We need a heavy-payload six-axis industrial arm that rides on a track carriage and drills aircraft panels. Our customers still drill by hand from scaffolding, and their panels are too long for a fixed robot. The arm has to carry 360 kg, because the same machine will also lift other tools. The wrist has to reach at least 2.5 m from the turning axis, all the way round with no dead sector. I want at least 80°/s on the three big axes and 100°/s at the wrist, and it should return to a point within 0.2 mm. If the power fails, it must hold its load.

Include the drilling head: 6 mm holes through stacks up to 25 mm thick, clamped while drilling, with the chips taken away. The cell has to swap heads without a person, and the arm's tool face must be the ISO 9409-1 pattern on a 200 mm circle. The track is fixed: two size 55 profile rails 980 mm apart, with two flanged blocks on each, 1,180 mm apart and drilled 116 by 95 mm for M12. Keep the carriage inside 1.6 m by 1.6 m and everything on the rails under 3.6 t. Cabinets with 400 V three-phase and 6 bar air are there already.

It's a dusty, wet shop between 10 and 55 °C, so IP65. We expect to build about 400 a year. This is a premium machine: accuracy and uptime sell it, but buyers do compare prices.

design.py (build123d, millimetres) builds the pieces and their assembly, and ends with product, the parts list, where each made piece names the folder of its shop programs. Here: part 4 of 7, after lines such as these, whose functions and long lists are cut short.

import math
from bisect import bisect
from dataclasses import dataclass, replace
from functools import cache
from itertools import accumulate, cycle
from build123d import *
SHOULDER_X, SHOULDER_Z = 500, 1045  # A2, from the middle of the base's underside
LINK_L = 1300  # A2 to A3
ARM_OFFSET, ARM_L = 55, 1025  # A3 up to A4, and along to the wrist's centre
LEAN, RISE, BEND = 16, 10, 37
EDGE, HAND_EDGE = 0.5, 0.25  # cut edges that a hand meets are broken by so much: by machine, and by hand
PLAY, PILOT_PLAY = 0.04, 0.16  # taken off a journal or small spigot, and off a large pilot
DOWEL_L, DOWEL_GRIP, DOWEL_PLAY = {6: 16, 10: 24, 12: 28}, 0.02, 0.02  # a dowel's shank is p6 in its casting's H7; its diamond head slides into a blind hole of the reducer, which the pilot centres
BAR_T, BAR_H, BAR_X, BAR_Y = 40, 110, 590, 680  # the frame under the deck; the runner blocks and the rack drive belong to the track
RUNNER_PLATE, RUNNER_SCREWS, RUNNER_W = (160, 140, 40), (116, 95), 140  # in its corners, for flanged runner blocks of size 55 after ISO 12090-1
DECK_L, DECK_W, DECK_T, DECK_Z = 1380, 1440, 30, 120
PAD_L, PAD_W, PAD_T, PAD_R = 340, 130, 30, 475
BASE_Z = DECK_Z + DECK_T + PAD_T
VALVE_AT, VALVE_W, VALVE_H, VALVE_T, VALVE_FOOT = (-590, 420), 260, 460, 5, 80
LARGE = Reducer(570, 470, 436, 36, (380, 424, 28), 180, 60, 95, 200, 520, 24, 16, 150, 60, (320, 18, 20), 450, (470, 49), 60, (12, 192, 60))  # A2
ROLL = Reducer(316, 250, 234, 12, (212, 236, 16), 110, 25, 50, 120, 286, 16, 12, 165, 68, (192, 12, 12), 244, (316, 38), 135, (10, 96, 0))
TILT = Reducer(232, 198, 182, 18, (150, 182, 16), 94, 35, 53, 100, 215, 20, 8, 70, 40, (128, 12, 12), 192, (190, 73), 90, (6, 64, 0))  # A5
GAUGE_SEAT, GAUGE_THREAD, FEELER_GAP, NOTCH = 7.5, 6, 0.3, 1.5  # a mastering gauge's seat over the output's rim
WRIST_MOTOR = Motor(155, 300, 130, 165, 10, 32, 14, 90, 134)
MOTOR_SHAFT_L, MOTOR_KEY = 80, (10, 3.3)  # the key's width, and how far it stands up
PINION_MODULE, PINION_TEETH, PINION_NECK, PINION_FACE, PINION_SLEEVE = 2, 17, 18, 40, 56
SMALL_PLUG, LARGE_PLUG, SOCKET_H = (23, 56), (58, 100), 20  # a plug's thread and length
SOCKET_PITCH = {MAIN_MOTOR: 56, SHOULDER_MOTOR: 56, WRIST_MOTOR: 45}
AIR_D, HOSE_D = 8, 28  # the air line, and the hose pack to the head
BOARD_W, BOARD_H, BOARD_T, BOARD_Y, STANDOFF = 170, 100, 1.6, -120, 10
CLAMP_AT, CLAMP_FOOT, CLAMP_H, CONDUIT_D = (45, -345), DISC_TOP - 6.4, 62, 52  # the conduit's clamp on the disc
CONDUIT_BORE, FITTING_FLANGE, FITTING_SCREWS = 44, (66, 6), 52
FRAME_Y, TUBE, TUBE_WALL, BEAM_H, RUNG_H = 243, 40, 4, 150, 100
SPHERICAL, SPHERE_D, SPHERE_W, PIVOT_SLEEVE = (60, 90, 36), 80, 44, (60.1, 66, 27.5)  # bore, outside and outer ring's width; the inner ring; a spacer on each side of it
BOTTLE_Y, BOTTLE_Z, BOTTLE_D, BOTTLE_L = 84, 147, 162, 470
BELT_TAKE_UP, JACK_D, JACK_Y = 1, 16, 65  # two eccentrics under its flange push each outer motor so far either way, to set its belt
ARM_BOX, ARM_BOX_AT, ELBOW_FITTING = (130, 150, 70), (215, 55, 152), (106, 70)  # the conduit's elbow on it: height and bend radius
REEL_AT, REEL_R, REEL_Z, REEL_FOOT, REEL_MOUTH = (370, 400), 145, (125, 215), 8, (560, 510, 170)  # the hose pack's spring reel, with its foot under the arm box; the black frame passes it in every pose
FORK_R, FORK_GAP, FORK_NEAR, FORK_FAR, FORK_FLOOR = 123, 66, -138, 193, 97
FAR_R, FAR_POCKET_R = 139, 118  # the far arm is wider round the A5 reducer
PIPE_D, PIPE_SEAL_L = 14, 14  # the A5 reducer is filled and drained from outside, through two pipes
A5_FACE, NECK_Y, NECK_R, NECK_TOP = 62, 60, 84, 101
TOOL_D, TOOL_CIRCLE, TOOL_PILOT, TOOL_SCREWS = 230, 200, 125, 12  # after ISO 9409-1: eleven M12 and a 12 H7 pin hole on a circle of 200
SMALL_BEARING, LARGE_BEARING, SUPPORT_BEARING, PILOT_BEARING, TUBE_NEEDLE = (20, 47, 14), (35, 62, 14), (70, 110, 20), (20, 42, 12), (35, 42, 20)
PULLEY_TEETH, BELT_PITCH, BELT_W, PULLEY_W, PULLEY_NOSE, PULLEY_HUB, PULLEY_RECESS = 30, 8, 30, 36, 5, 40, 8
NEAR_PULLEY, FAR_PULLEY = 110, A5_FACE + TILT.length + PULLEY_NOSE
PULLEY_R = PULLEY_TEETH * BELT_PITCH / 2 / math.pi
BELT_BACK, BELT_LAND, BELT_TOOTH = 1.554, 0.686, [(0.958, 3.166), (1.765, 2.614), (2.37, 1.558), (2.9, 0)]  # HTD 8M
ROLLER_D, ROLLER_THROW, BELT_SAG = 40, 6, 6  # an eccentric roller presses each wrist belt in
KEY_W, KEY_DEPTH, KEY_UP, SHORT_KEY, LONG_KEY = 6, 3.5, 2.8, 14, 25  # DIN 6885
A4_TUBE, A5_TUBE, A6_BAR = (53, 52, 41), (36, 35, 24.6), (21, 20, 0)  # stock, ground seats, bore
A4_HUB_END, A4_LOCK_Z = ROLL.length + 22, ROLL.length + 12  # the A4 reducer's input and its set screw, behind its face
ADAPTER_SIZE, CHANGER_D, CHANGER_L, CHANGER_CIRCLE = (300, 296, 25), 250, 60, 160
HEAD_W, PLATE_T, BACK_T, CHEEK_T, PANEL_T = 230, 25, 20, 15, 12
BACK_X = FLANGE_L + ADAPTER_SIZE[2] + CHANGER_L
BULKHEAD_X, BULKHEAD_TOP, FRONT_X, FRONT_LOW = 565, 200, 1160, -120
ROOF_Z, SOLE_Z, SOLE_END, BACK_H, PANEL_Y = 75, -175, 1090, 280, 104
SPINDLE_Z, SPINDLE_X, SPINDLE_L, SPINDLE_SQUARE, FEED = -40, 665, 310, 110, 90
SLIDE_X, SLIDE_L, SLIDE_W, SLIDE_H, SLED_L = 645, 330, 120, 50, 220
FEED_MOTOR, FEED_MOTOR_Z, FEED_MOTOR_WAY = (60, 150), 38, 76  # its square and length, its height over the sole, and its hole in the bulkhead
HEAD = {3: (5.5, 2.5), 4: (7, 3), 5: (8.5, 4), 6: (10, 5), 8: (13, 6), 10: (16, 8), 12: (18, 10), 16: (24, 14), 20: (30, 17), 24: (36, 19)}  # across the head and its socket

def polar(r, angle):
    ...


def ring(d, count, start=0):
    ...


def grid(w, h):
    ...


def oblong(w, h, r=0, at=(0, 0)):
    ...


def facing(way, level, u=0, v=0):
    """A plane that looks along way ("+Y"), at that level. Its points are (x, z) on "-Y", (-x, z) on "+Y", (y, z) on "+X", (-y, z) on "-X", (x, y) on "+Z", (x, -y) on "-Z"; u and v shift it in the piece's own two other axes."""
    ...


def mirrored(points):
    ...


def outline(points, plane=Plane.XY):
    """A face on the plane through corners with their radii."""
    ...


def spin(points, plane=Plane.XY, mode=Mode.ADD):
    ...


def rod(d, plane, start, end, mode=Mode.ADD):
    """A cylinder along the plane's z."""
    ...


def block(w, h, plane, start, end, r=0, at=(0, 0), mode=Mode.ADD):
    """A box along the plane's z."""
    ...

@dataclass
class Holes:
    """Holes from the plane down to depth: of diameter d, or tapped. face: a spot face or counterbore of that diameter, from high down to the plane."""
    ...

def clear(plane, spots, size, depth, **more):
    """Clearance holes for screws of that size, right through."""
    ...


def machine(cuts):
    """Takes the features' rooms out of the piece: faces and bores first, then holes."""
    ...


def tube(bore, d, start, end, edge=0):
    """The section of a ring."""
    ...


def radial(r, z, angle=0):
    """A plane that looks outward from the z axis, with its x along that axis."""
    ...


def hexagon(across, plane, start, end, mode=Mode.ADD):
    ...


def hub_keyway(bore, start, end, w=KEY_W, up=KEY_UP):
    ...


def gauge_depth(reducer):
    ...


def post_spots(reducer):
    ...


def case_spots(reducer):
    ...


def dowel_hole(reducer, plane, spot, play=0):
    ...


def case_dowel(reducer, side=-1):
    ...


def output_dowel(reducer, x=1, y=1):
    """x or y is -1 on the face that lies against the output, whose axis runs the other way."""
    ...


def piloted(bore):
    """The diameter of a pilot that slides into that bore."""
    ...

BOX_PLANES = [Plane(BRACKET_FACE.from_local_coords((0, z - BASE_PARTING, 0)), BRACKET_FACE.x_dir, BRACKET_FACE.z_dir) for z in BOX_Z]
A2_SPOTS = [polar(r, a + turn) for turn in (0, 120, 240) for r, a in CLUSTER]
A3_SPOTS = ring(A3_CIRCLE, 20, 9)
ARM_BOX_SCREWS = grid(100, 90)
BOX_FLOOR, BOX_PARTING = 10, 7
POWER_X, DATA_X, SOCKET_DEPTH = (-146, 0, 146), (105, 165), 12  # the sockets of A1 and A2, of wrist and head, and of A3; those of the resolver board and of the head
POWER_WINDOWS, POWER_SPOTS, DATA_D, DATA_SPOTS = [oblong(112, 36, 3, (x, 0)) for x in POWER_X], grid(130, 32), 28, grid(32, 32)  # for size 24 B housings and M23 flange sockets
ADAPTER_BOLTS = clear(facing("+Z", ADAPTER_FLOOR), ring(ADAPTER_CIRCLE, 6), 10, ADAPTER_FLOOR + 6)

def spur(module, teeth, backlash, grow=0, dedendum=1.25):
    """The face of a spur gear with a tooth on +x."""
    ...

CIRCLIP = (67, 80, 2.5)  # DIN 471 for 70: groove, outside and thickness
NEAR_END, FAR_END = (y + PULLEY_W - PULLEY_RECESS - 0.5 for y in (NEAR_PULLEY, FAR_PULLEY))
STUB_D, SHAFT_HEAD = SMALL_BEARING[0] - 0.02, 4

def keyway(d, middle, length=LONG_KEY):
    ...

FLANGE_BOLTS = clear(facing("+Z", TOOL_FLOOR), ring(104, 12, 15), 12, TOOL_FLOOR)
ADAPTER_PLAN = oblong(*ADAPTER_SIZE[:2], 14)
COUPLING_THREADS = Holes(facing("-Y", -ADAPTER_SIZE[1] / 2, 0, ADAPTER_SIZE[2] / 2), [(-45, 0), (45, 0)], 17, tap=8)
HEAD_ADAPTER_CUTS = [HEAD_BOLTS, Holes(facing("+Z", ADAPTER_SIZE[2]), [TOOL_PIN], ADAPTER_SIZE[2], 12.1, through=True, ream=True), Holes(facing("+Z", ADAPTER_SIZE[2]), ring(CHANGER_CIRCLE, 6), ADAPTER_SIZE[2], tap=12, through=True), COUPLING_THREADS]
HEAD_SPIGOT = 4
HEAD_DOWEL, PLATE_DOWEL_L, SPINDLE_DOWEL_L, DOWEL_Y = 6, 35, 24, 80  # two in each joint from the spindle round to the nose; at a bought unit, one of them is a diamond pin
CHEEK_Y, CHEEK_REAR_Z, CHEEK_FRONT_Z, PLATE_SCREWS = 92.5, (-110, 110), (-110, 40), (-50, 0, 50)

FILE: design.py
ROOF_X, PANEL_X, PANEL_SCREWS, FRONT_T = BULKHEAD_X + PLATE_T, BULKHEAD_X + PLATE_T + 10, (680, 1020), 20
PANEL_AT, PANEL_FRONT_Z, SENSOR_X, VALVES_X, BLOWER_AT = PANEL_Y - PANEL_T / 2, -90, 840, 1010, (500, 195)
BACK_PLAN = oblong(HEAD_W, BACK_H, 8)
BACK_BOLTS = clear(facing("+Z", BACK_T), ring(CHANGER_CIRCLE, 6, 30), 12, BACK_T)
TOOL_COUPLING_THREADS = Holes(facing("-Y", -BACK_H / 2, 0, BACK_T / 2), COUPLING_THREADS.spots, 17, tap=8)
CHEEK_REAR_BOLTS = clear(facing("-Z", 0), [(y, z) for y in (-CHEEK_Y, CHEEK_Y) for z in CHEEK_REAR_Z], 8, BACK_T)
CHEEK_PLAN = [(BACK_X + BACK_T, -BACK_H / 2), (450, SOLE_Z - 25, 20), (BULKHEAD_X, SOLE_Z), (BULKHEAD_X, BULKHEAD_TOP - 20), (BACK_X + BACK_T, BACK_H / 2)]
CHEEK_CUTS = [Holes(facing("-X", BACK_X + BACK_T, 0, CHEEK_T / 2), [(z, 0) for z in CHEEK_REAR_Z], 22, tap=8), Holes(facing("+X", BULKHEAD_X, 0, CHEEK_T / 2), [(z, 0) for z in CHEEK_FRONT_Z], 22, tap=8)]
HEAD_CABLE_D, SPINDLE_WAY, FEED_Z = 11, (68, 48), SOLE_Z + PLATE_T + FEED_MOTOR_Z
BULKHEAD_CABLES = Holes(facing("+Z", PLATE_T), [SPINDLE_WAY], PLATE_T, 20, through=True)
CHEEK_FRONT_BOLTS = clear(facing("+Z", PLATE_T), [(y, z) for y in (-CHEEK_Y, CHEEK_Y) for z in CHEEK_FRONT_Z], 8, PLATE_T)
BULKHEAD_BOLTS = clear(facing("-Z", 0), [(y, -z - PLATE_T / 2) for y in PLATE_SCREWS for z in (ROOF_Z, SOLE_Z)], 8, PLATE_T)
BLOWER_BOLTS = clear(facing("+Z", PLATE_T), [(-40, BULKHEAD_TOP - 25), (40, BULKHEAD_TOP - 25)], 8, PLATE_T)


def dowelled(plane, spots, depth, through=False):
    return Holes(plane, spots, depth, HEAD_DOWEL, through=through, ream=True)


BULKHEAD_DOWELS = dowelled(facing("-Z", 0), [(y, -z - PLATE_T / 2) for z in (ROOF_Z, SOLE_Z) for y in (-DOWEL_Y, DOWEL_Y)], PLATE_T, True)
BULKHEAD_PLAN = oblong(HEAD_W, BULKHEAD_TOP - SOLE_Z, 0, (0, (BULKHEAD_TOP + SOLE_Z) / 2))
ROOF_PLAN, SOLE_PLAN = (oblong(end - ROOF_X, HEAD_W, 0, ((ROOF_X + end) / 2, 0)) for end in (FRONT_X, SOLE_END))
BULKHEAD_CUTS = [CHEEK_FRONT_BOLTS, BULKHEAD_BOLTS, BULKHEAD_DOWELS, BLOWER_BOLTS, BULKHEAD_CABLES, Holes(facing("+Z", PLATE_T), [(0, FEED_Z)], PLATE_T, FEED_MOTOR_WAY, through=True)]
PANEL_SPOTS = [(x, y) for x in PANEL_SCREWS for y in (-PANEL_AT, PANEL_AT)]
ROOF_BOLTS, SOLE_BOLTS = clear(facing("+Z", PLATE_T), PANEL_SPOTS, 6, PLATE_T), clear(facing("-Z", 0), PANEL_SPOTS, 6, PLATE_T)
SENSOR_BOLTS = clear(facing("-Z", 0, SENSOR_X, 0), [(-50, 0), (50, 0)], 8, PLATE_T)

SLIDE_BOLTS = clear(facing("-Z", 0, SLIDE_X + SLIDE_L / 2, 0), grid(SLIDE_L - 150, SLIDE_W - 40), 8, PLATE_T)
SLIDE_DOWELS = dowelled(SLIDE_BOLTS.plane, [(-130, 0), (130, 0)], PLATE_T, True)
VALVES_THREADS = Holes(facing("-Z", 0, VALVES_X, 0), [(-45, 0), (45, 0)], 17, tap=8)


def edge_holes(way, x):
    plane = facing(way, x, 0, PLATE_T / 2)
    return [Holes(plane, [(y, 0) for y in PLATE_SCREWS], 22, tap=8), dowelled(plane, [(-DOWEL_Y, 0), (DOWEL_Y, 0)], 18)]


ROOF_CUTS = [ROOF_BOLTS, SENSOR_BOLTS, *edge_holes("-X", ROOF_X), *edge_holes("+X", FRONT_X)]
SOLE_CUTS = [SOLE_BOLTS, SLIDE_BOLTS, SLIDE_DOWELS, VALVES_THREADS, *edge_holes("-X", ROOF_X)]
FRONT_PLAN = oblong(HEAD_W, ROOF_Z + PLATE_T - FRONT_LOW, 3, (0, (ROOF_Z + PLATE_T + FRONT_LOW) / 2))
FRONT_BOLTS = clear(facing("+Z", FRONT_T), [(y, ROOF_Z + PLATE_T / 2) for y in PLATE_SCREWS], 8, FRONT_T)
FRONT_DOWELS = dowelled(FRONT_BOLTS.plane, [(y, ROOF_Z + PLATE_T / 2) for y in (-DOWEL_Y, DOWEL_Y)], FRONT_T, True)
FRONT_PANEL_BOLTS = clear(facing("+Z", FRONT_T), [(-PANEL_AT, PANEL_FRONT_Z), (PANEL_AT, PANEL_FRONT_Z)], 6, FRONT_T)
NOSE_SPOTS = ring(84, 4, 45)
CHIP_WAY = Holes(facing("+X", HEAD_W / 2, SPINDLE_Z, FRONT_T / 2), [(0, 0)], HEAD_W / 2 - 28, 12, through=True)  # from the foot's room to the blower's hose
FRONT_CUTS = [CHIP_WAY, FRONT_BOLTS, FRONT_DOWELS, FRONT_PANEL_BOLTS, Holes(facing("+Z", FRONT_T, 0, SPINDLE_Z), [(0, 0)], FRONT_T, 60, through=True), Holes(facing("+Z", FRONT_T, 0, SPINDLE_Z), NOSE_SPOTS, FRONT_T, tap=6, through=True)]
PANEL_PLAN = [(PANEL_X, SOLE_Z + PLATE_T), (SOLE_END, SOLE_Z + PLATE_T), (FRONT_X, FRONT_LOW), (FRONT_X, ROOF_Z), (PANEL_X, ROOF_Z)]
PANEL_WINDOW = oblong(440, 120, 16, (870, SPINDLE_Z - 5))
PANEL_CUTS = [Holes(facing("+Y", ROOF_Z, 0, PANEL_T / 2), [(-x, 0) for x in PANEL_SCREWS], 17, tap=6), Holes(facing("-Y", SOLE_Z + PLATE_T, 0, PANEL_T / 2), [(x, 0) for x in PANEL_SCREWS], 17, tap=6),
              Holes(facing("+X", FRONT_X, PANEL_FRONT_Z, PANEL_T / 2), [(0, 0)], 17, tap=6)]
NOSE_L = 32
NOSE_SECTION = [(25, 0), (50, 0), (50, 8, -1), (32, 8), (20, NOSE_L), (8, NOSE_L), (8, NOSE_L - 6), (25, 6)]
NOSE_BOLTS = clear(facing("+Z", 8), NOSE_SPOTS, 6, 8)
NOSE_CUTS = [NOSE_BOLTS, *(Holes(radial(23, NOSE_L - 4, a), [(0, 0)], 16, 4, through=True) for a in (0, 90, 180, 270))]  # air comes in at the tip and carries the chips off
CHIP_COVER_T, CHIP_COVER_PLAN, CHIP_COVER_HOLE = 3, oblong(84, 84, 12), 8  # shuts the foot's room behind the front plate
CHIP_COVER_BOLTS = clear(facing("+Z", CHIP_COVER_T), NOSE_SPOTS, 6, CHIP_COVER_T)
CHIP_COVER_CUTS = [CHIP_COVER_BOLTS, Holes(facing("+Z", CHIP_COVER_T), [(0, 0)], CHIP_COVER_T, CHIP_COVER_HOLE, through=True)]


def make_head_adapter():
    with BuildPart() as plate:
        extrude(outline(ADAPTER_PLAN), ADAPTER_SIZE[2])
        chamfer(plate.edges().filter_by(Plane.XY), EDGE)
        spin([(0, -HEAD_SPIGOT), (piloted(TOOL_PILOT) / 2, -HEAD_SPIGOT, -1), (piloted(TOOL_PILOT) / 2, 0), (0, 0)])
        machine(HEAD_ADAPTER_CUTS)
    return plate.part


def make_back_plate():
    with BuildPart() as plate:
        extrude(outline(BACK_PLAN), BACK_T)
        machine([BACK_BOLTS, CHEEK_REAR_BOLTS, TOOL_COUPLING_THREADS])
    return plate.part


def make_cheek():
    with BuildPart() as plate:
        extrude(outline(CHEEK_PLAN), CHEEK_T)
        chamfer(plate.edges().filter_by(Plane.XY), EDGE)
        machine(CHEEK_CUTS)
    return plate.part


def make_bulkhead():
    with BuildPart() as plate:
        extrude(outline(BULKHEAD_PLAN), PLATE_T)
        chamfer(plate.edges().filter_by(Plane.XY), EDGE)
        machine(BULKHEAD_CUTS)
    return plate.part


def make_roof():
    with BuildPart() as plate:
        extrude(outline(ROOF_PLAN), PLATE_T)
        chamfer(plate.edges().filter_by(Plane.XY), EDGE)
        machine(ROOF_CUTS)
    return plate.part


def make_sole():
    with BuildPart() as plate:
        extrude(outline(SOLE_PLAN), PLATE_T)
        chamfer(plate.edges().filter_by(Plane.XY), EDGE)
        machine(SOLE_CUTS)
    return plate.part


def make_front_plate():
    with BuildPart() as plate:
        extrude(outline(FRONT_PLAN), FRONT_T)
        machine(FRONT_CUTS)
    return plate.part


def make_side_panel():
    with BuildPart() as plate:
        extrude(outline(PANEL_PLAN), PANEL_T)
        extrude(outline(PANEL_WINDOW), PANEL_T, mode=Mode.SUBTRACT)
        chamfer(plate.edges().filter_by(Plane.XY), EDGE)
        machine(PANEL_CUTS)
    return plate.part


def make_pressure_foot():
    """The arm presses it on the panel round the drill, until the tool changer's load cell reads the clamping force."""
    with BuildPart() as foot:
        spin(NOSE_SECTION)
        machine(NOSE_CUTS)
    return foot.part


def make_chip_cover():
    with BuildPart() as cover:
        extrude(outline(CHIP_COVER_PLAN), CHIP_COVER_T)
        machine(CHIP_COVER_CUTS)
    return cover.part


# ---------------------------------------------------------------- bought: reducers (output face on z = 0, body below)
# Each is a closed unit with its own seals and oil, which is changed through two plugs in its case; one has a pipe to the lowest point.
def crank_spots(r):
    """The three crankshafts' places and diameter."""
    circle, _, screw = r.posts
    return ring((r.hub + circle - 1.7 * screw) / 2, 3, 90), round(0.14 * r.bearing[0])


def disc_room(r):
    return r.bearing[2] + 3 - r.span, -r.plate - r.bearing[2] - 5


def case_bolts(r, rear=False):
    plane = facing("-Z", -r.back) if rear else facing("+Z", -r.front)
    return clear(plane, case_spots(r), r.screw, r.back - r.front)


def post_bolts(r):
    """Screws that pass through the carrier from behind, with their heads sunk."""
    screw = r.posts[2]
    return clear(facing("-Z", screw + 1 - r.length), post_spots(r), screw, r.length, face=HEAD[screw][0] + 1, high=screw + 1)


def gauge_port(r):
    """Through the case, in front of its seal, to the output's rim."""
    return Holes(radial(r.output / 2 + GAUGE_SEAT, -gauge_depth(r), r.gauge), [(0, 0)], GAUGE_SEAT - 0.3, tap=10, through=True, face=21, high=12)


def plug_planes(r):
    return [radial(r.plugs[0] / 2, -r.plugs[1], a) for a in r.plug_angles]


PIPE_PORTS = [Holes(plane, [(0, 0)], 9, tap=10, through=True, face=PIPE_D + 1, high=5) for plane in plug_planes(TILT)]


@cache
def make_reducer_case(r):
    bore, race, width = r.bearing
    low, high = disc_room(r)
    with BuildPart() as case:
        spin([(r.output / 2 + 0.5, -4), ((r.body - PILOT_PLAY) / 2, -4, -1), ((r.body - PILOT_PLAY) / 2, -r.front), (r.flange / 2, -r.front, -1), (r.flange / 2, -r.back, -1), ((r.body - PILOT_PLAY) / 2, -r.back), ((r.body - PILOT_PLAY) / 2, -r.back - 14, -1),
              (r.rear / 2, -r.back - 14), (r.rear / 2, -r.span - 2), (bore / 2 + 5, -r.length), (bore / 2 + 0.5, -r.length), (bore / 2 + 0.5, -r.span), (race / 2, -r.span), (race / 2, low - 3), (bore / 2 + 0.5, low - 3),
              (bore / 2 + 0.5, high + 3), (race / 2, high + 3), (race / 2, -r.plate - 2), (r.output / 2 + 0.5, -r.plate - 2)])
        if r == TILT:
            machine(PIPE_PORTS)
        else:
            for plug in plug_planes(r):
                spin(tube(11, 13, -2.5, 1), plug, Mode.SUBTRACT)
                hexagon(5, plug, -4, 1, Mode.SUBTRACT)
        machine([case_bolts(r), gauge_port(r), dowel_hole(r, case_bolts(r, rear=r != TILT).plane, case_dowel(r), DOWEL_PLAY)])
    return case.part


@cache
def make_reducer_bearings(r):
    bore, race, width = r.bearing
    with BuildPart() as bearings:
        for z in (-r.span, -r.plate - 2 - width):
            spin(tube(bore + PLAY, race, z, z + width, 1))
    return bearings.part


def make_reducer_output(r, holes):
    """The carrier: two flanges and the posts between them."""
    bore, (low, high), (cranks, crank_d) = r.bearing[0], disc_room(r), crank_spots(r)
    with BuildPart() as output:
        spin([(r.hub / 2, -6), (r.spigot / 2, -6), (r.spigot / 2, 0, -0.5), (r.output / 2, 0, -1), (r.output / 2, -r.plate - 1.9), (bore / 2, -r.plate - 1.9), (bore / 2, high), (r.hub / 2, high)])
        spin(tube(r.hub, bore, -r.length, low))
        with Locations(*((x, y, (low + high) / 2) for x, y in post_spots(r))):
            Cylinder(0.8 * r.posts[2], high - low)
        with Locations(*((x, y, (low + high) / 2) for x, y in cranks)):
            Cylinder(crank_d / 2, high - low + 2 * r.bearing[2], mode=Mode.SUBTRACT)
        notch = [(r.output / 2 - NOTCH, 0), (r.output / 2 + NOTCH, -2 * NOTCH), (r.output / 2 + NOTCH, 2 * NOTCH)]
        extrude(outline(notch, facing("+Z", -r.plate - 2).rotated((0, 0, r.gauge))), r.plate, mode=Mode.SUBTRACT)
        machine([*holes, dowel_hole(r, Plane.XY, output_dowel(r), DOWEL_PLAY)])
    return output.part


@cache
def make_reducer_discs(r):
    """The two cycloid discs, without their lobes."""
    (low, high), (cranks, crank_d) = disc_room(r), crank_spots(r)
    with BuildPart() as discs:
        with BuildSketch(Plane.XY.offset(low + 0.5), Plane.XY.offset((low + high) / 2 + 0.5)):
            Circle(r.bearing[0] / 2 - 0.5)
            Circle(r.hub / 2 + 2, mode=Mode.SUBTRACT)
            with Locations(*post_spots(r)):
                Circle(0.8 * r.posts[2] + 2, mode=Mode.SUBTRACT)
            with Locations(*cranks):
                Circle(crank_d / 2 + 1.5, mode=Mode.SUBTRACT)
        extrude(amount=(high - low) / 2 - 1)
    return discs.part


@cache
def make_reducer_cranks(r):
    (low, high), (spots, d) = disc_room(r), crank_spots(r)
    with BuildPart() as cranks:
        for x, y in spots:
            rod(d, facing("+Z", 0, x, y), low - r.bearing[2], high + r.bearing[2])
            rod(d + 3, facing("+Z", 0, x, y), low, high)
    return cranks.part


def input_collar(r):
    low, high = disc_room(r)
    rod(r.hub + 3, Plane.XY, low + 0.05, high - 0.05)


@cache
def make_splined_input(r, front=False):
    """The pinion enters its blind bore from behind, or from the front."""
    depth = PINION_NECK + PINION_FACE + 6
    with BuildPart() as hub:
        input_collar(r)
        spin(tube(0, r.hub - PLAY, 8 - r.length, -8, 1))
        extrude(Pos(0, 0, -depth if front else -r.length) * spur(PINION_MODULE, PINION_TEETH, 0, 0.3, 0.9), depth, (0, 0, 1), mode=Mode.SUBTRACT)
    return hub.part


HUB_LOCK = Holes(radial(ROLL.hub / 2, -A4_LOCK_Z, 180), [(0, 0)], 12, tap=6, through=True)


def make_hollow_input():
    with BuildPart() as hub:
        input_collar(ROLL)
        spin(tube(0, ROLL.hub - PLAY, -A4_HUB_END, -8, 0.5))
        rod(A4_TUBE[1], Plane.XY, -A4_HUB_END, 0, Mode.SUBTRACT)
        hub_keyway(A4_TUBE[1], -A4_HUB_END, 0)
        machine([HUB_LOCK])
    return hub.part


STUB_L = FAR_END - A5_FACE - TILT.length


def stub_thread(r):
    return Holes(facing("-Z", -r.length - STUB_L), [(0, 0)], 16, tap=8)


@cache
def make_stub_input(r):
    end = -r.length - STUB_L
    with BuildPart() as hub:
        spin([(0, -8), ((r.hub - PLAY) / 2, -8), ((r.hub - PLAY) / 2, -r.length), (STUB_D / 2, -r.length), (STUB_D / 2, end, -1), (0, end)])
        input_collar(r)
        add(make_key(LONG_KEY).moved(keyway(SMALL_BEARING[0], end + 15).plane.location))
        machine([stub_thread(r)])
    return hub.part


OUTPUT_HOLES = {"A1": [post_bolts(LARGE), Holes(facing("+Z", -6), ADAPTER_BOLTS.spots, 22, tap=10)], "A2": [Holes(Plane.XY, A2_SPOTS, 33, tap=20)], "A3": [Holes(Plane.XY, A3_SPOTS, 28, tap=16)],
                "A4": [post_bolts(ROLL)], "A5": [post_bolts(TILT)], "A6": [Holes(Plane.XY, FLANGE_BOLTS.spots, 26, tap=12)]}


# ---------------------------------------------------------------- bought: motors (flange on z = 0, shaft up)
def motor_bays(m):
    """Where the stack, the wall behind it, the brake and the resolver begin."""
    stack = -m.lug - 32
    wall = stack - m.stack - 28
    return stack, wall, wall - 16, wall - 26 - round(0.115 * m.length) - m.second_disc


def motor_notch(m):
    return m.circle / 2 / math.sqrt(2) - HEAD[m.screw][0] / 2 - 3


def motor_bore(m):
    return 2 * round(motor_notch(m) * math.sqrt(2) - 6)


def motor_bolts(m):
    return Holes(facing("-Z", -m.lug), ring(m.circle, 4, 45), m.lug, m.screw + 2, through=True)


def sockets(m):
    """The power socket and the resolver's: each one's face and plug."""
    return [(radial(m.square / 2 + SOCKET_H - 10, -m.length / 3 - k * SOCKET_PITCH[m]), plug) for k, plug in enumerate((SMALL_PLUG if m is WRIST_MOTOR else LARGE_PLUG, SMALL_PLUG))]


@cache
def make_motor_housing(m):
    half, notch, (_, wall, _, _) = m.square / 2, motor_notch(m), motor_bays(m)
    with BuildPart() as housing:
        block(m.square, m.square, Plane.XY, -m.lug, 0, 10)
        spin(tube(0, m.pilot - PILOT_PLAY, -1, 4, 0.5))
        corner = [Vector(half, notch), Vector(notch, notch), Vector(notch, half)]
        extrude(outline([(*tuple(p.rotate(Axis.Z, a))[:2], r) for a in (0, 90, 180, 270) for p, r in zip(corner, (5, 8, 5))], Plane.XY.offset(-m.length)), m.length - m.lug)
        chamfer(housing.faces().sort_by(Axis.Z)[0].edges(), 3)
        for plane, (thread, _) in sockets(m):
            rod(thread + 11, plane, -12, 0)
            rod(thread, plane, 0, 10)
        rod(motor_bore(m), Plane.XY, wall, -m.lug - 4, Mode.SUBTRACT)
        rod(motor_bore(m), Plane.XY, 8 - m.length, wall - 12, Mode.SUBTRACT)
        rod(m.shaft + 2 + PLAY, Plane.XY, wall - 13, 5, Mode.SUBTRACT)
        machine([motor_bolts(m)])
    return housing.part


@cache
def make_stator(m):
    top, inner, outer = motor_bays(m)[0], m.rotor / 2 + 0.8, motor_bore(m) / 2
    head = [(inner, 0), (inner + 3, 0), (inner + 3, 20, 4), (outer - 4, 20, 4), (outer - 4, 0), (outer, 0)]
    with BuildPart() as stator:
        spin([(r, top + z, *c) for r, z, *c in head] + [(r, top - m.stack - z, *c) for r, z, *c in head[::-1]])
    return stator.part


@cache
def make_rotor(m):
    (top, wall, _, resolver), r = motor_bays(m), m.shaft / 2
    with BuildPart() as rotor:
        spin([(0, MOTOR_SHAFT_L), (r - 0.01, MOTOR_SHAFT_L, -1), (r - 0.01, 6), (r + 1, 6), (r + 1, -m.lug - 4.05), (r + 6, -m.lug - 4.05), (r + 6, top), (m.rotor / 2, top), (m.rotor / 2, top - m.stack), (r + 6, top - m.stack),
              (r + 6, wall + 0.05), (r + 1, wall + 0.05), (r + 1, resolver - 22), (0, resolver - 22)])
        block(60, MOTOR_KEY[0] - 0.02, radial(r, MOTOR_SHAFT_L - 35), -4, MOTOR_KEY[1] - 0.3, MOTOR_KEY[0] / 2 - 0.01)
    return rotor.part


@cache
def make_brake(m):
    _, _, top, resolver = motor_bays(m)
    with BuildPart() as brake:
        spin([(m.shaft / 2 + 1.5, top), (motor_bore(m) / 2, top), (motor_bore(m) / 2, top - 12), (motor_bore(m) / 2 - 6, top - 12), (motor_bore(m) / 2 - 6, resolver + 10, -2), (m.shaft / 2 + 1.5, resolver + 10)])
    return brake.part


@cache
def make_resolver(m):
    top = motor_bays(m)[3]
    with BuildPart() as resolver:
        spin([(m.shaft / 2 + 1.5, top), (motor_bore(m) / 2, top), (motor_bore(m) / 2, top - 4), (m.shaft / 2 + 18, top - 4), (m.shaft / 2 + 18, top - 20, -1), (m.shaft / 2 + 1.5, top - 20)])
    return resolver.part


@cache
def make_plug(thread, length):
    r = thread / 2
    with BuildPart() as plug:
        spin([(r, 0), (r + 2.5, 0, -0.5), (r + 2.5, 18, -1), (r + 1, 18), (r + 1, length - 12), (r - 1.5, length - 8), (r - 1.5, length, -1), (0, length), (0, 10.5), (r, 10.5)])
    return plug.part


# ---------------------------------------------------------------- bought: machine elements
@cache
def make_screw(code):
    """An ISO 4762 cap screw, ISO 7380 button head or ISO 4017 hexagon bolt."""
    standard, size = code.split(" M")
    d, length = map(int, size.split("x"))
    (across, socket), tip = HEAD[d], [(0, -length), (d / 2, -length, -min(0.1 * d, 0.6)), (d / 2, 0)]
    with BuildPart() as screw:
        if standard == "ISO4017":
            spin([*tip, (0, 0)])
            hexagon(across, Plane.XY, 0, 0.625 * d)
        elif standard == "ISO7380":
            spin([*tip, (0.875 * d, 0), (0.875 * d, 0.1 * d), (0.68 * d, 0.38 * d, 0.8 * d), (0.38 * d, 0.55 * d), (0, 0.55 * d)])
            hexagon(0.625 * d, Plane.XY, 0.2 * d, d, Mode.SUBTRACT)
        else:
            spin([*tip, (across / 2, 0), (across / 2, d, -0.1 * d), (0, d)])
            hexagon(socket, Plane.XY, d / 2, d, Mode.SUBTRACT)
    return screw.part


@cache
def make_set_screw(d, length):
    with BuildPart() as screw:
        spin([(0, -length), (d / 2, -length, -0.15 * d), (d / 2, 0, -0.1 * d), (0, 0)])
        hexagon(d / 2, Plane.XY, -length / 2, 0, Mode.SUBTRACT)
    return screw.part


@cache
def make_ring(bore, d, length, edge=0):
    """A washer, pin, sleeve or bearing ring."""
    with BuildPart() as piece:
        spin(tube(bore, d, 0, length, edge))
    return piece.part


@cache
def make_sword_dowel():
    """Flat on two sides, so that the two dowels' distance needn't be exact."""
    with BuildPart() as dowel:
        spin(tube(0, 20, 0, 55, 1))
        for side in (1, -1):
            block(20, 6, Plane.XY, PAD_T, 55, at=(0, 10 * side), mode=Mode.SUBTRACT)
    return dowel.part


@cache
def make_diamond_pin(d, length, head):
    """Its head is relieved along x, toward the pilot or round dowel that it shares its joint with, so that it only sets the angle."""
    with BuildPart() as pin:
        spin([(0, 0), ((d + DOWEL_GRIP) / 2, 0, -0.5), ((d + DOWEL_GRIP) / 2, length - head), (d / 2, length - head), (d / 2, length, -0.5), (0, length)])
        relief = [(0.08 * d, 0.55 * d), (0.4 * d, 0), (0.08 * d, -0.55 * d), (d, -0.55 * d), (d, 0.55 * d)]
        for side in (relief, mirrored(relief)):
            extrude(outline(side, Plane.XY.offset(length - head)), head, mode=Mode.SUBTRACT)
    return pin.part


def make_circlip(size=CIRCLIP, gap=7, eyes=11):
    """Its eyes lie so many degrees from the gap's middle."""
    bore, d, t = size
    with BuildPart() as clip:
        spin(tube(bore, d, 0, t))
        block(d / 2, gap, Plane.XY, 0, t, at=(d / 2, 0), mode=Mode.SUBTRACT)
        machine([Holes(facing("+Z", t), [polar((bore + d) / 4, a) for a in (-eyes, eyes)], t, 3, through=True)])
    return clip.part


def make_spherical_inner():
    with BuildPart() as inner:
        spin(tube(*SPHERICAL[:2], -SPHERE_W / 2, SPHERE_W / 2, 1))
        Sphere(SPHERE_D / 2, mode=Mode.INTERSECT)
    return inner.part


def make_spherical_outer():
    bore, d, width = SPHERICAL
    with BuildPart() as outer:
        spin(tube(bore, d, -width / 2, width / 2, 1))
        Sphere((SPHERE_D + PLAY) / 2, mode=Mode.SUBTRACT)
    return outer.part


def make_inner_ring(size):
    bore, d, width = size
    return make_ring(bore, bore + 0.32 * (d - bore), width)


def make_outer_ring(size):
    bore, d, width = size
    return make_ring(bore + 0.32 * (d - bore) + 0.6, d, width, 0.3)


@cache
def make_key(length):
    with BuildPart() as key:
        block(length, KEY_W, Plane.XY, 0, KEY_W, KEY_W / 2)
    return key.part


@cache
def make_lip_seal(bore, d, width, spread=0):
    """A U section whose lips open toward +z; when free they spread so far into rod and bore."""
    a, b = bore / 2, d / 2
    with BuildPart() as seal:
        spin([(a + 0.8, 0), (b, 0, -0.4), (b + spread, width), (b - 1.5, width), ((a + b) / 2, width / 3), (a + 1.8, width), (a + 0.6, width), (a - spread, 0.72 * width)])
    return seal.part


def make_o_ring(bore, cord):
    with BuildPart() as seal:
        Torus((bore + cord) / 2, cord / 2)
    return seal.part


@cache
def make_pulley(bore, nose=0, lock=False):
    """Flanged, with a keyway on +x and a nose below. It is held by a set screw in its nose, or in its rim if it has none, or by an end screw in its recess."""
    tip, hub = PULLEY_R - BELT_LAND, 14 if nose == PULLEY_NOSE else PULLEY_HUB / 2 + 1.5
    with BuildPart() as pulley:
        with BuildSketch(Plane.XY.offset(2)):
            Circle(tip)
            with PolarLocations(tip, PULLEY_TEETH):
                Polygon((0.3, 3), (-2.4, 2.2), (-3.4, 1), (-3.4, -1), (-2.4, -2.2), (0.3, -3), align=None, mode=Mode.SUBTRACT)
        extrude(amount=PULLEY_W - 4)
        for z in (0, PULLEY_W - 2):
            rod(2 * tip + 8, Plane.XY, z, z + 2)
        if nose:
            rod(2 * hub, Plane.XY, -nose, 0)
        rod(bore, Plane.XY, -nose, PULLEY_W, Mode.SUBTRACT)
        hub_keyway(bore, -nose, PULLEY_W, *(MOTOR_KEY if bore == WRIST_MOTOR.shaft else ()))
        if lock:
            machine([pulley_lock(bore, nose)])
        else:
            rod(30, Plane.XY, PULLEY_W - PULLEY_RECESS, PULLEY_W, Mode.SUBTRACT)
    return pulley.part


def pulley_lock(bore, nose):
    r = PULLEY_HUB / 2 + 1.5 if nose else PULLEY_R
    return Holes(radial(r, -nose / 4 if nose else PULLEY_W / 2, 180), [(0, 0)], r - bore / 2 + 1, tap=6, through=True)


@cache
def make_belt(centres, sag=0):
    """Round a pulley at the origin and another along +x; a roller presses the span on +y in by sag."""
    def spot(s, h):
        side, s = divmod(s, centres + math.pi * PULLEY_R)
        x, y = polar(PULLEY_R + h, 90 - math.degrees(max(s - centres, 0) / PULLEY_R))
        return (centres - x - min(s, centres), -y) if side else (x + min(s, centres), y - sag * max(1 - abs(2 * s / centres - 1), 0))
    tooth, back = mirrored(BELT_TOOTH[::-1]) + BELT_TOOTH, PULLEY_R + BELT_BACK
    with BuildPart() as belt:
        with BuildSketch(Plane.XY.offset((PULLEY_W - BELT_W) / 2)):
            with Locations((centres / 2, 0)):
                SlotCenterToCenter(centres, 2 * back)
            if sag:
                add(outline([(0, back), (centres / 2, back - sag, ROLLER_D / 2), (centres, back), (centres / 2, back + sag)]), mode=Mode.SUBTRACT)
            add(outline([spot((k + 0.5) * BELT_PITCH + u, -BELT_LAND - depth) for k in range(PULLEY_TEETH + 2 * centres // BELT_PITCH) for u, depth in tooth]), mode=Mode.SUBTRACT)
        extrude(amount=BELT_W)
    return belt.part


ROLLER_FOOT, ROLLER_BORE = NEAR_PULLEY - FORK_FLOOR, 28
ROLLER_AXIS, ROLLER_BOLT = facing("+Z", ROLLER_FOOT, ROLLER_THROW, 0), clear(facing("+Z", 44), [(0, 0)], 8, 44, face=14, high=8)


@cache
def make_roller_hub():
    """Turned about its screw by the hexagon, it sets the belt."""
    with BuildPart() as hub:
        hexagon(19, Plane.XY, 0, ROLLER_FOOT)
        spin([(0, 0), (17, 0), (17, 1.9), ((ROLLER_BORE - PLAY) / 2, 1.9), ((ROLLER_BORE - PLAY) / 2, PULLEY_W - 1.9), (17, PULLEY_W - 1.9), (17, PULLEY_W), (0, PULLEY_W)], ROLLER_AXIS)
        machine([ROLLER_BOLT])
    return hub.part


@cache
def make_eccentric():
    """Drawn at the middle of its throw."""
    with BuildPart() as cam:
        spin([(0, -10), (3, -10, -0.6), (3, 0), (0, 0)])
        spin(tube(0, JACK_D, 0, 12, 0.5), facing("+Z", 0, BELT_TAKE_UP, 0))
        hexagon(5, Plane.XY, 6, 12, Mode.SUBTRACT)
    return cam.part


COUPLING_LOCK = Holes(radial(28, 60, 180), [(0, 0)], 13, tap=6, through=True)


def make_coupling():
    """On the A6 motor's shaft, from its face."""
    with BuildPart() as coupling:
        spin([(WRIST_MOTOR.shaft / 2, 40, -0.5), (28, 40, -1), (28, 112, -1), (A6_BAR[1] / 2, 112, -1), (A6_BAR[1] / 2, MOTOR_SHAFT_L), (WRIST_MOTOR.shaft / 2, MOTOR_SHAFT_L)])
        hub_keyway(WRIST_MOTOR.shaft, 40, MOTOR_SHAFT_L, *MOTOR_KEY)
        hub_keyway(A6_BAR[1], MOTOR_SHAFT_L, 112)
        machine([COUPLING_LOCK])
    return coupling.part


@cache
def make_buffer(d, length, stud):
    with BuildPart() as buffer:
        spin([(0, -1.5 * stud), (stud / 2, -1.5 * stud, -0.6), (stud / 2, 0), (d / 2, 0), (d / 2, length, 3), (0, length)])
    return buffer.part


@cache
def make_gauge_cartridge(reach):
    """Takes the dial gauge that finds an axis's zero, where its feeler drops into the output's notch. The feeler is drawn back and the cap is on."""
    with BuildPart() as cartridge:
        spin([(0, -reach), (1.5, 1 - reach), (1.5, -GAUGE_THREAD), (5, -GAUGE_THREAD, -0.6), (5, 0), (6, 0), (6, 9, -1), (0, 9)])
        hexagon(17, Plane.XY.rotated((0, 0, 30)), 0, 4)
    return cartridge.part


@cache
def make_taper_plug():
    with BuildPart() as plug:
        spin(tube(0, 14, -10, 0, 0.6))
        hexagon(7, Plane.XY, -5, 0, Mode.SUBTRACT)
    return plug.part


@cache
def make_screw_plug(d, length, collar, socket):
    with BuildPart() as plug:
        spin([(0, -length), (d / 2, -length, -0.6), (d / 2, 0), (collar / 2, 0), (collar / 2, 4, -0.5), (0, 4)])
        hexagon(socket, Plane.XY, -3, 4, Mode.SUBTRACT)
    return plug.part


@cache
def make_oil_pipe():
    """Brings an oil port of the A5 reducer out through the fork's wall, where its plug sits."""
    length = FAR_R - 1 - TILT.plugs[0] / 2
    with BuildPart() as pipe:
        spin([(3, -8), (5, -8, -0.6), (5, 0), (PIPE_D / 2, 0), (PIPE_D / 2, length, -1), (0, length), (0, length - 10), (3, length - 10)])
        spin(tube(9, 10, length - 2, length), mode=Mode.SUBTRACT)
        hexagon(5, Plane.XY, length - 4, length, Mode.SUBTRACT)
    return pipe.part


@cache
def make_grease_nipple():
    with BuildPart() as nipple:
        spin([(0, -5.5), (5, -5.5, -0.6), (5, 3), (2.45, 4.4), (2.45, 5.8), (3.25, 6.8), (3.25, 7.9), (1.6, 10.5), (0, 10.5)])
        hexagon(11, Plane.XY.rotated((0, 0, 30)), 0, 3)
        rod(2.5, Plane.XY, -5.5, 3, Mode.SUBTRACT)
        rod(2, Plane.XY, 10, 11, Mode.SUBTRACT)
        with Locations((0, 0, 9.6)):
            Sphere(0.9)  # the ball that closes it
    return nipple.part


# ---------------------------------------------------------------- bought: fittings
def make_cable_seal(d, length, cables):
    """A split rubber insert that its hole of diameter d squeezes, so that it seals and grips the cables (x, y, diameter)."""
    with BuildPart() as seal:
        spin(tube(0, d + min(d / 10, 3.2), 0, length, 1.5))
        machine([Holes(facing("+Z", length), [(x, y)], length, size, through=True) for x, y, size in cables])
    return seal.part


LUG_T, LUG_L, CONTACT_WASHER = 1, 27, (8.4, 16, 1.6)


@cache
def make_earth_lug():
    """Its lead comes from -x."""
    with BuildPart() as lug:
        spin(tube(8.4, 15, 0, LUG_T))
        block(9, 5, Plane.XY, 0, LUG_T, at=(-10, 0))
        rod(6.7, facing("-X", 0, 0, 3.4), 13.5, LUG_L)
    return lug.part


def make_accumulator():
    r = BOTTLE_D / 2
    with BuildPart() as bottle:
        spin([(6, -20), (15, -20, -1), (15, 0), (24, 0), (24, 24), (r, 85, 50), (r, BOTTLE_L - 12, 46), (11, BOTTLE_L - 8), (11, BOTTLE_L + 34, -2), (0, BOTTLE_L + 34),
              (0, BOTTLE_L - 18), (r - 8, BOTTLE_L - 20, 38), (r - 8, 88, 42), (6, 20)])
        hexagon(46, Plane.XY, 0, 16)
        rod(12, Plane.XY, 0, 16, Mode.SUBTRACT)
    return bottle.part


def make_pressure_gauge():
    with BuildPart() as gauge:
        spin([(0, -12), (7, -12, -0.6), (7, 0), (9, 0), (9, 14), (32, 14, 3), (32, 38), (34, 38), (34, 44, 2), (29, 44), (29, 42), (0, 42)])
        hexagon(19, Plane.XY, 0, 9)
    return gauge.part


@cache
def make_port_fitting(d, length):
    """A valve or switch on an M14 stud."""
    with BuildPart() as fitting:
        spin([(0, -12), (7, -12, -0.6), (7, 0), (9, 0), (9, 20), (d / 2, 20), (d / 2, length, -2), (0, length)])
        hexagon(22, Plane.XY, 0, 12)
    return fitting.part


def make_breather():
    with BuildPart() as breather:
        spin([(2, -7), (4, -7, -0.6), (4, 0), (5.5, 0), (5.5, 6), (4, 20, 2), (0, 20), (0, 16), (2, 16)])
        hexagon(13, Plane.XY, 0, 6)
        rod(4, Plane.XY, 0, 6, Mode.SUBTRACT)
    return breather.part


POWER_BOLTS, DATA_BOLTS = clear(facing("+Z", 5), POWER_SPOTS, 4, 5), clear(facing("+Z", 3), DATA_SPOTS, 4, 3)


@cache
def make_power_socket():
    with BuildPart() as socket:
        block(140, 44, Plane.XY, 0, 5, 4)
        block(120, 43, Plane.XY, 5, 29, 5)
        block(108, 34, Plane.XY, -SOCKET_DEPTH, 0, 4)
        block(110, 35, Plane.XY, 14, 29, 3, mode=Mode.SUBTRACT)
        machine([POWER_BOLTS])
    return socket.part


def make_data_socket():
    with BuildPart() as socket:
        block(42, 42, Plane.XY, 0, 3, 4)
        spin([(0, -16), (13.5, -16), (13.5, 8), (11.5, 8), (11.5, 24), (9.5, 24), (9.5, 10), (0, 10)])
        machine([DATA_BOLTS])
    return socket.part


def make_standoff():
    with BuildPart() as standoff:
        hexagon(5.5, Plane.XY, 0, STANDOFF)
        rod(3, Plane.XY, -6, 0)
        rod(3, Plane.XY, 3, STANDOFF, Mode.SUBTRACT)
    return standoff.part


FITTING_L, FITTING_BOLTS = 48, clear(facing("+Z", FITTING_FLANGE[1]), grid(FITTING_SCREWS, FITTING_SCREWS), 5, FITTING_FLANGE[1])


def make_conduit_fitting():
    with BuildPart() as fitting:
        block(FITTING_FLANGE[0], FITTING_FLANGE[0], Plane.XY, 0, FITTING_FLANGE[1], 6)
        spin([(0, 0), (29, 0), (31, 12), (31, FITTING_L, -2), (CONDUIT_D / 2 + 0.5, FITTING_L), (CONDUIT_D / 2 + 0.5, 24), (0, 24)])
        rod(CONDUIT_BORE, Plane.XY, 0, 24, Mode.SUBTRACT)
        machine([FITTING_BOLTS])
    return fitting.part


def make_conduit_elbow():
    """On a swivel nut; its mouth looks along -y."""
    with BuildPart() as elbow:
        bore, rise, mouth = CONDUIT_BORE / 2, ELBOW_FITTING[0] - ELBOW_FITTING[1], facing("-Y", -ELBOW_FITTING[1], 0, ELBOW_FITTING[0])
        spin([(bore, -12), (25, -12, -0.6), (25, 0), (32, 0), (32, 14), (27, 18), (27, rise), (bore, rise)])
        with BuildSketch(Plane.XY.offset(rise)):
            Circle(27)
            Circle(bore, mode=Mode.SUBTRACT)
        revolve(axis=Axis((0, -ELBOW_FITTING[1], rise), (1, 0, 0)), revolution_arc=90)
        spin([(bore, 0), (27, 0), (31, 6), (31, 30, -2), (CONDUIT_D / 2 + 0.5, 30), (CONDUIT_D / 2 + 0.5, 10), (bore, 10)], mouth)
    return elbow.part


@cache
def make_conduit_clamp(d, high):
    """On a stud; the conduit runs along x."""
    with BuildPart() as clamp:
        spin([(0, -14), (5, -14, -0.6), (5, 0), (11, 0), (11, high - d / 2 - 2), (0, high - d / 2 - 2)])
        spin(tube(d + 3, d + 20, -15, 15, 2), facing("+X", 0, 0, high))
    return clamp.part


LINE_CLAMP_THREAD = Holes(facing("-Z", TUBE_WALL - TUBE), [(0, 0)], 30, tap=16)


def make_line_clamp():
    with BuildPart() as clamp:
        block(40, 50, Plane.XY, 0, 66, 6)
        spin(tube(0, 24, TUBE_WALL - TUBE, 2, 0.5))
        rod(30, facing("+X", 0, 0, 45), -20, 20, Mode.SUBTRACT)
        machine([LINE_CLAMP_THREAD])
    return clamp.part


def make_eye_bolt():
    with BuildPart() as bolt:
        spin([(0, -20), (6, -20, -0.6), (6, 0), (15, 0), (15, 6), (8, 12), (0, 12)])
        with Locations(Location((0, 0, 26), (90, 0, 0))):
            Torus(21, 6)
    return bolt.part


GLAND_H = 14
ARM_BOX_BOLTS = clear(facing("+Z", 12), ARM_BOX_SCREWS, 8, 12, face=15, high=ARM_BOX[2] - 12)
ARM_BOX_PORT = Holes(facing("+Y", ARM_BOX[1] / 2, 0, ARM_BOX[2] / 2), [(0, 0)], 14, tap=50, through=True)

def make_arm_box():
    with BuildPart() as box:
        block(*ARM_BOX[:2], Plane.XY, 0, ARM_BOX[2], 10)
        block(ARM_BOX[0] - 52, ARM_BOX[1] - 20, Plane.XY, 5, ARM_BOX[2] - 5, 6, mode=Mode.SUBTRACT)
        block(24, 46, facing("+X", ARM_BOX[0] / 2, 53, 44), 0, GLAND_H, 6)  # the cables' glands
        block(50, 30, facing("-Y", -ARM_BOX[1] / 2, 10, ARM_BOX[2] / 2), 0, GLAND_H, 8)
        rod(34, facing("-X", -ARM_BOX[0] / 2, 0, ARM_BOX[2] / 2), 0, GLAND_H)
        machine([ARM_BOX_BOLTS, ARM_BOX_PORT])
    return box.part


def make_hose_reel():
    """In the forearm's coordinates. Its spring keeps the hose pack taut, and it pays out 1.5 m as the pack winds round the wrist."""
    (x, y), (low, high), foot, hub = REEL_AT, REEL_Z, ARM_BOX_AT[2], facing("+Z", 0, *REEL_AT)
    with BuildPart() as reel:
        block(260, ARM_BOX[1], facing("+Y", foot, ARM_BOX_AT[0] + 65, ARM_BOX_AT[1]), 0, REEL_FOOT, 10)
        block(90, y - foot - REEL_FOOT, Plane.XY, low - 16, low, at=(x - 35, (y + foot + REEL_FOOT) / 2))
        spin([(0, low - 70), (45, low - 70, 4), (45, low), (REEL_R, low, 12), (REEL_R, high, 12), (0, high)], hub)
        spin([(0, -150), (25, -150), (25, -20), (34, 0, 2), (26, 0), (HOSE_D / 2 + 2, -24), (HOSE_D / 2 + 2, -40), (0, -40)], facing("+X", *REEL_MOUTH))
        machine([clear(facing("+Y", foot + REEL_FOOT, *ARM_BOX_AT[:2]), ARM_BOX_SCREWS, 8, REEL_FOOT)])
    return reel.part


def back_threads(pitch):
    return Holes(facing("-Z", 0), [(-pitch / 2, 0), (pitch / 2, 0)], 24, tap=8)


def make_valve_box():
    with BuildPart() as box:
        block(220, 150, Plane.XY, 0, 90, 8)
        block(240, 8, Plane.XY, 0, 110, 2, (0, 79))
        for x in (-70, 0, 70):
            spin(tube(0, 26, 89, 112, 2), facing("+Z", 0, x, -20))
        machine([back_threads(120)])
    return box.part


def make_air_unit():
    """Filter, regulator and oiler."""
    with BuildPart() as unit:
        block(190, 54, Plane.XY, 0, 64, 4)
        for x, up, down in ((-62, 0, 125), (0, 75, 50), (62, 50, 125)):
            spin([(0, -down), (23, -down, 12), (23, 0), (17, 0), (17, up + 10, 4), (0, up + 10)], facing("+Y", 0, x, 34))
        spin(tube(0, 42, 63, 88, 2))
        machine([back_threads(120)])
    return unit.part


# ---------------------------------------------------------------- bought: the head's units
CHANGER_BOLTS = clear(facing("+Z", 17), ring(CHANGER_CIRCLE, 6), 12, 17, face=20, high=CHANGER_L / 2 - 17)
CHANGER_THREADS = Holes(facing("+Z", CHANGER_L), BACK_BOLTS.spots, 26, tap=12)
CHANGER_PINS, CHANGER_PORT_L = ring(208, 2), 12
CHANGER_PORTS = [radial(CHANGER_D / 2, 14, a) for a in (205, 325, 337)]  # the socket of the load cell and the lock's sensors; air to lock, and to release


def make_tool_changer():
    """The robot's half, with the load cell. The ball lock in its spigot stays shut without air."""
    r, half = CHANGER_D / 2, CHANGER_L / 2
    with BuildPart() as changer:
        spin([(25, 0), (r, 0, -2), (r, half - 2), (r - 4, half - 2), (r - 4, half), (44.9, half), (44.9, CHANGER_L - 6, -3), (25, CHANGER_L - 6)])
        for x, y in CHANGER_PINS:
            spin([(0, half), (8, half), (8, half + 16, -2), (0, half + 16)], facing("+Z", 0, x, y))
        for port in CHANGER_PORTS:
            spin(tube(0, 14, -2, CHANGER_PORT_L, 1), port)
        machine([CHANGER_BOLTS])
    return changer.part


def make_changer_plate():
    """The tool's half."""
    r, half = CHANGER_D / 2, CHANGER_L / 2
    with BuildPart() as plate:
        spin([(45, half, -1), (r - 4, half), (r - 4, half + 2), (r, half + 2), (r, CHANGER_L, -2), (45, CHANGER_L)])
        machine([CHANGER_THREADS, Holes(facing("-Z", half), CHANGER_PINS, 18, 16 + PLAY)])
    return plate.part


BLOCK_BOLTS = clear(facing("+Z", 20), [(-45, 0), (45, 0)], 8, 20, face=15, high=50)


def make_air_coupling():
    with BuildPart() as coupling:
        block(150, 60, Plane.XY, 0, 56, 6, (0, (ADAPTER_SIZE[2] + CHANGER_L) / 2 - 30))
        for x in (-20, 20):
            spin(tube(0, 22, 55, 72, 2), facing("+Z", 0, x, 12))
        machine([BLOCK_BOLTS])
    return coupling.part


def make_tool_coupling():
    """Its contacts and air ports meet the air coupling's in the changer's parting plane."""
    with BuildPart() as coupling:
        block(150, CHANGER_L / 2 + BACK_T, Plane.XY, 0, 64, 6, (0, -CHANGER_L / 4))
        machine([BLOCK_BOLTS])
    return coupling.part


def make_valve_block():
    with BuildPart() as valves:
        block(150, 180, Plane.XY, 0, 24, 4)
        with Locations((0, 0, 24)), GridLocations(1, 36, 1, 5):
            Box(64, 32, 36)
        machine([BLOCK_BOLTS])
    return valves.part


def make_sensor_box():
    with BuildPart() as box:
        block(150, 70, Plane.XY, 0, 80, 4)
        extrude(outline(oblong(250, 125, 8, (0, 140)), Plane.XZ), 70, both=True)
        spin(tube(0, 50, 124, 140, 2), facing("+X", 0, 0, 140))
        machine([back_threads(100)])
    return box.part


def make_blower():
    """Draws off the chips; its foot is on z = 0."""
    with BuildPart() as blower:
        block(120, 44, Plane.XY, 0, 40, 4)
        spin([(0, -75), (62, -75, 16), (62, 10, 10), (44, 10), (44, 75, 8), (0, 75)], facing("+X", 0, BLOWER_AT[1] - BULKHEAD_TOP + 25, BULKHEAD_X - BLOWER_AT[0]))
        machine([back_threads(80)])
    return blower.part


SLIDE_THREADS = Holes(facing("-Z", 0), SLIDE_BOLTS.spots, 18, tap=8)
SLED_TOP, SLED_X = SPINDLE_Z - SPINDLE_SQUARE / 2 - SOLE_Z - PLATE_T, (SLED_L - SLIDE_L) / 2 + 10
SLED_THREADS = Holes(facing("+Z", SLED_TOP, SLED_X, 0), grid(SLED_L - 40, 136), 18, tap=8)


def make_slide_base():
    """A dovetail bed between two end blocks, with its servo motor behind."""
    with BuildPart() as bed:
        extrude(outline([(-SLIDE_W / 2, 0), (SLIDE_W / 2, 0), (SLIDE_W / 2, 20), (34, 20), (44, 38), (-44, 38), (-34, 20), (-SLIDE_W / 2, 20)], Plane.YZ), SLIDE_L / 2, both=True)
        for start in (-SLIDE_L / 2, SLED_X + SLED_L / 2 + FEED):
            block(SLIDE_W, SLIDE_H, Plane.YZ, start, start + 10, 3, (0, SLIDE_H / 2))
        block(FEED_MOTOR[0], FEED_MOTOR[0], Plane.YZ, -SLIDE_L / 2 - FEED_MOTOR[1], -SLIDE_L / 2, 12, (0, FEED_MOTOR_Z))
        machine([SLIDE_THREADS, dowelled(SLIDE_THREADS.plane, SLIDE_DOWELS.spots, 13)])
    return bed.part


def make_sled():
    with BuildPart() as sled:
        extrude(outline([(-78, 21), (-34.6, 21), (-44.1, 38.05), (44.1, 38.05), (34.6, 21), (78, 21), (78, SLED_TOP), (-78, SLED_TOP)], Plane.YZ.offset(SLED_X)), SLED_L / 2, both=True)
        machine([SLED_THREADS, dowelled(SLED_THREADS.plane, SPINDLE_DOWELS.spots, 14)])
    return sled.part


SPINDLE_BOLTS = clear(facing("+Z", 12 - SPINDLE_SQUARE / 2, SLIDE_X + SLIDE_L / 2 + SLED_X - SPINDLE_X, 0), SLED_THREADS.spots, 8, 12)
SPINDLE_DOWELS = dowelled(SPINDLE_BOLTS.plane, [(-65, -68), (65, -68)], 12, True)
DRILL_D, DRILL_L, DRILL_TIP, SPINDLE_SOCKET = 6, 130, FRONT_X + FRONT_T + NOSE_L - 60, 80


def make_spindle_housing():
    with BuildPart() as housing:
        block(SPINDLE_SQUARE, SPINDLE_SQUARE, Plane.YZ, 0, SPINDLE_L - 60, 12)
        block(156, 12, Plane.YZ, -6, SLED_L - 14, 2, (0, 6 - SPINDLE_SQUARE / 2))
        spin(tube(0, 90, SPINDLE_L - 61, SPINDLE_L, 3), Plane.YZ)
        block(26, 26, Plane.YZ, 40, SPINDLE_SOCKET, 3, (SPINDLE_WAY[0] - 1, 0))
        rod(40 + PLAY, Plane.YZ, 20, SPINDLE_L, Mode.SUBTRACT)
        rod(70.6, Plane.YZ, 59.95, 200.05, Mode.SUBTRACT)
        machine([SPINDLE_BOLTS, SPINDLE_DOWELS])
    return housing.part


def make_spindle_shaft():
    """With its rotor and shrink-fit holder."""
    tip = DRILL_TIP - SPINDLE_X
    with BuildPart() as shaft:
        spin([(0, 22), (20, 22), (20, 60), (35, 60), (35, 200), (20, 200), (20, SPINDLE_L + 4), (25, SPINDLE_L + 4), (25, SPINDLE_L + 26), (14, SPINDLE_L + 40), (14, tip - 96, -3), (0, tip - 96)], Plane.YZ)
        hexagon(30, Plane.YZ, tip - 116, tip - 100)
        rod(DRILL_D - 0.03, Plane.YZ, tip - DRILL_L, tip, Mode.SUBTRACT)
    return shaft.part


def make_drill():
    with BuildPart() as drill:
        spin([(0, -DRILL_L), (DRILL_D / 2, -DRILL_L, -0.4), (DRILL_D / 2, -1.8), (0, 0)], Plane.YZ)
    return drill.part


# ---------------------------------------------------------------- places
def at(frame, *args):
    """A plane of that frame, as a place."""
    return frame * (args[0] if isinstance(args[0], Plane) else facing(*args)).location


def spot(frame, *point):
    return [round(v, 4) for v in (frame * Pos(*point)).position]


def way(frame, *direction):
    return [round(v, 6) for v in ((frame * Pos(*direction)).position - frame.position).normalized()]


def into(frame, holes, lift=0):
    return [frame * place for place in holes.places(lift)]


def up(frame, z):
    return frame * Pos(0, 0, z)


BASE = Pos(0, 0, BASE_Z)  # and the column, as A1 stands at 0
LINK = BASE * Pos(SHOULDER_X, 0, SHOULDER_Z) * Rot(0, LEAN, 0)
ARM = LINK * Pos(0, 0, LINK_L) * Rot(0, -LEAN - RISE, 0)
FORK = ARM * Pos(ARM_L, 0, ARM_OFFSET)
SWING = FORK * Rot(0, BEND, 0)  # and the head

CROSS_BARS = [Pos(0, side * BAR_Y, DECK_Z - BAR_H / 2) * Rot(0, 0, 90 - 90 * side) for side in (-1, 1)]
*PADS, REAR_PAD = (Rot(0, 0, a) * Pos(PAD_R, 0, DECK_Z + DECK_T) for a in (0, 90, 270, 180))
RUNNER_PLATES, GUIDE_PLATES = ([Pos(x * (BAR_X - (BAR_T + RUNNER_PLATE[0]) / 2), y * (BAR_Y - (BAR_T + RUNNER_PLATE[1]) / 2)) for y in (-1, 1)] for x in (-1, 1))
VALVES = Pos(*VALVE_AT, DECK_Z + DECK_T)
DATA_BOX, POWER_BOX = BOXES = [at(BASE, plane) for plane in BOX_PLANES]
BOARD = DATA_BOX * Pos(BOARD_Y, 0, BOX_FLOOR + STANDOFF)
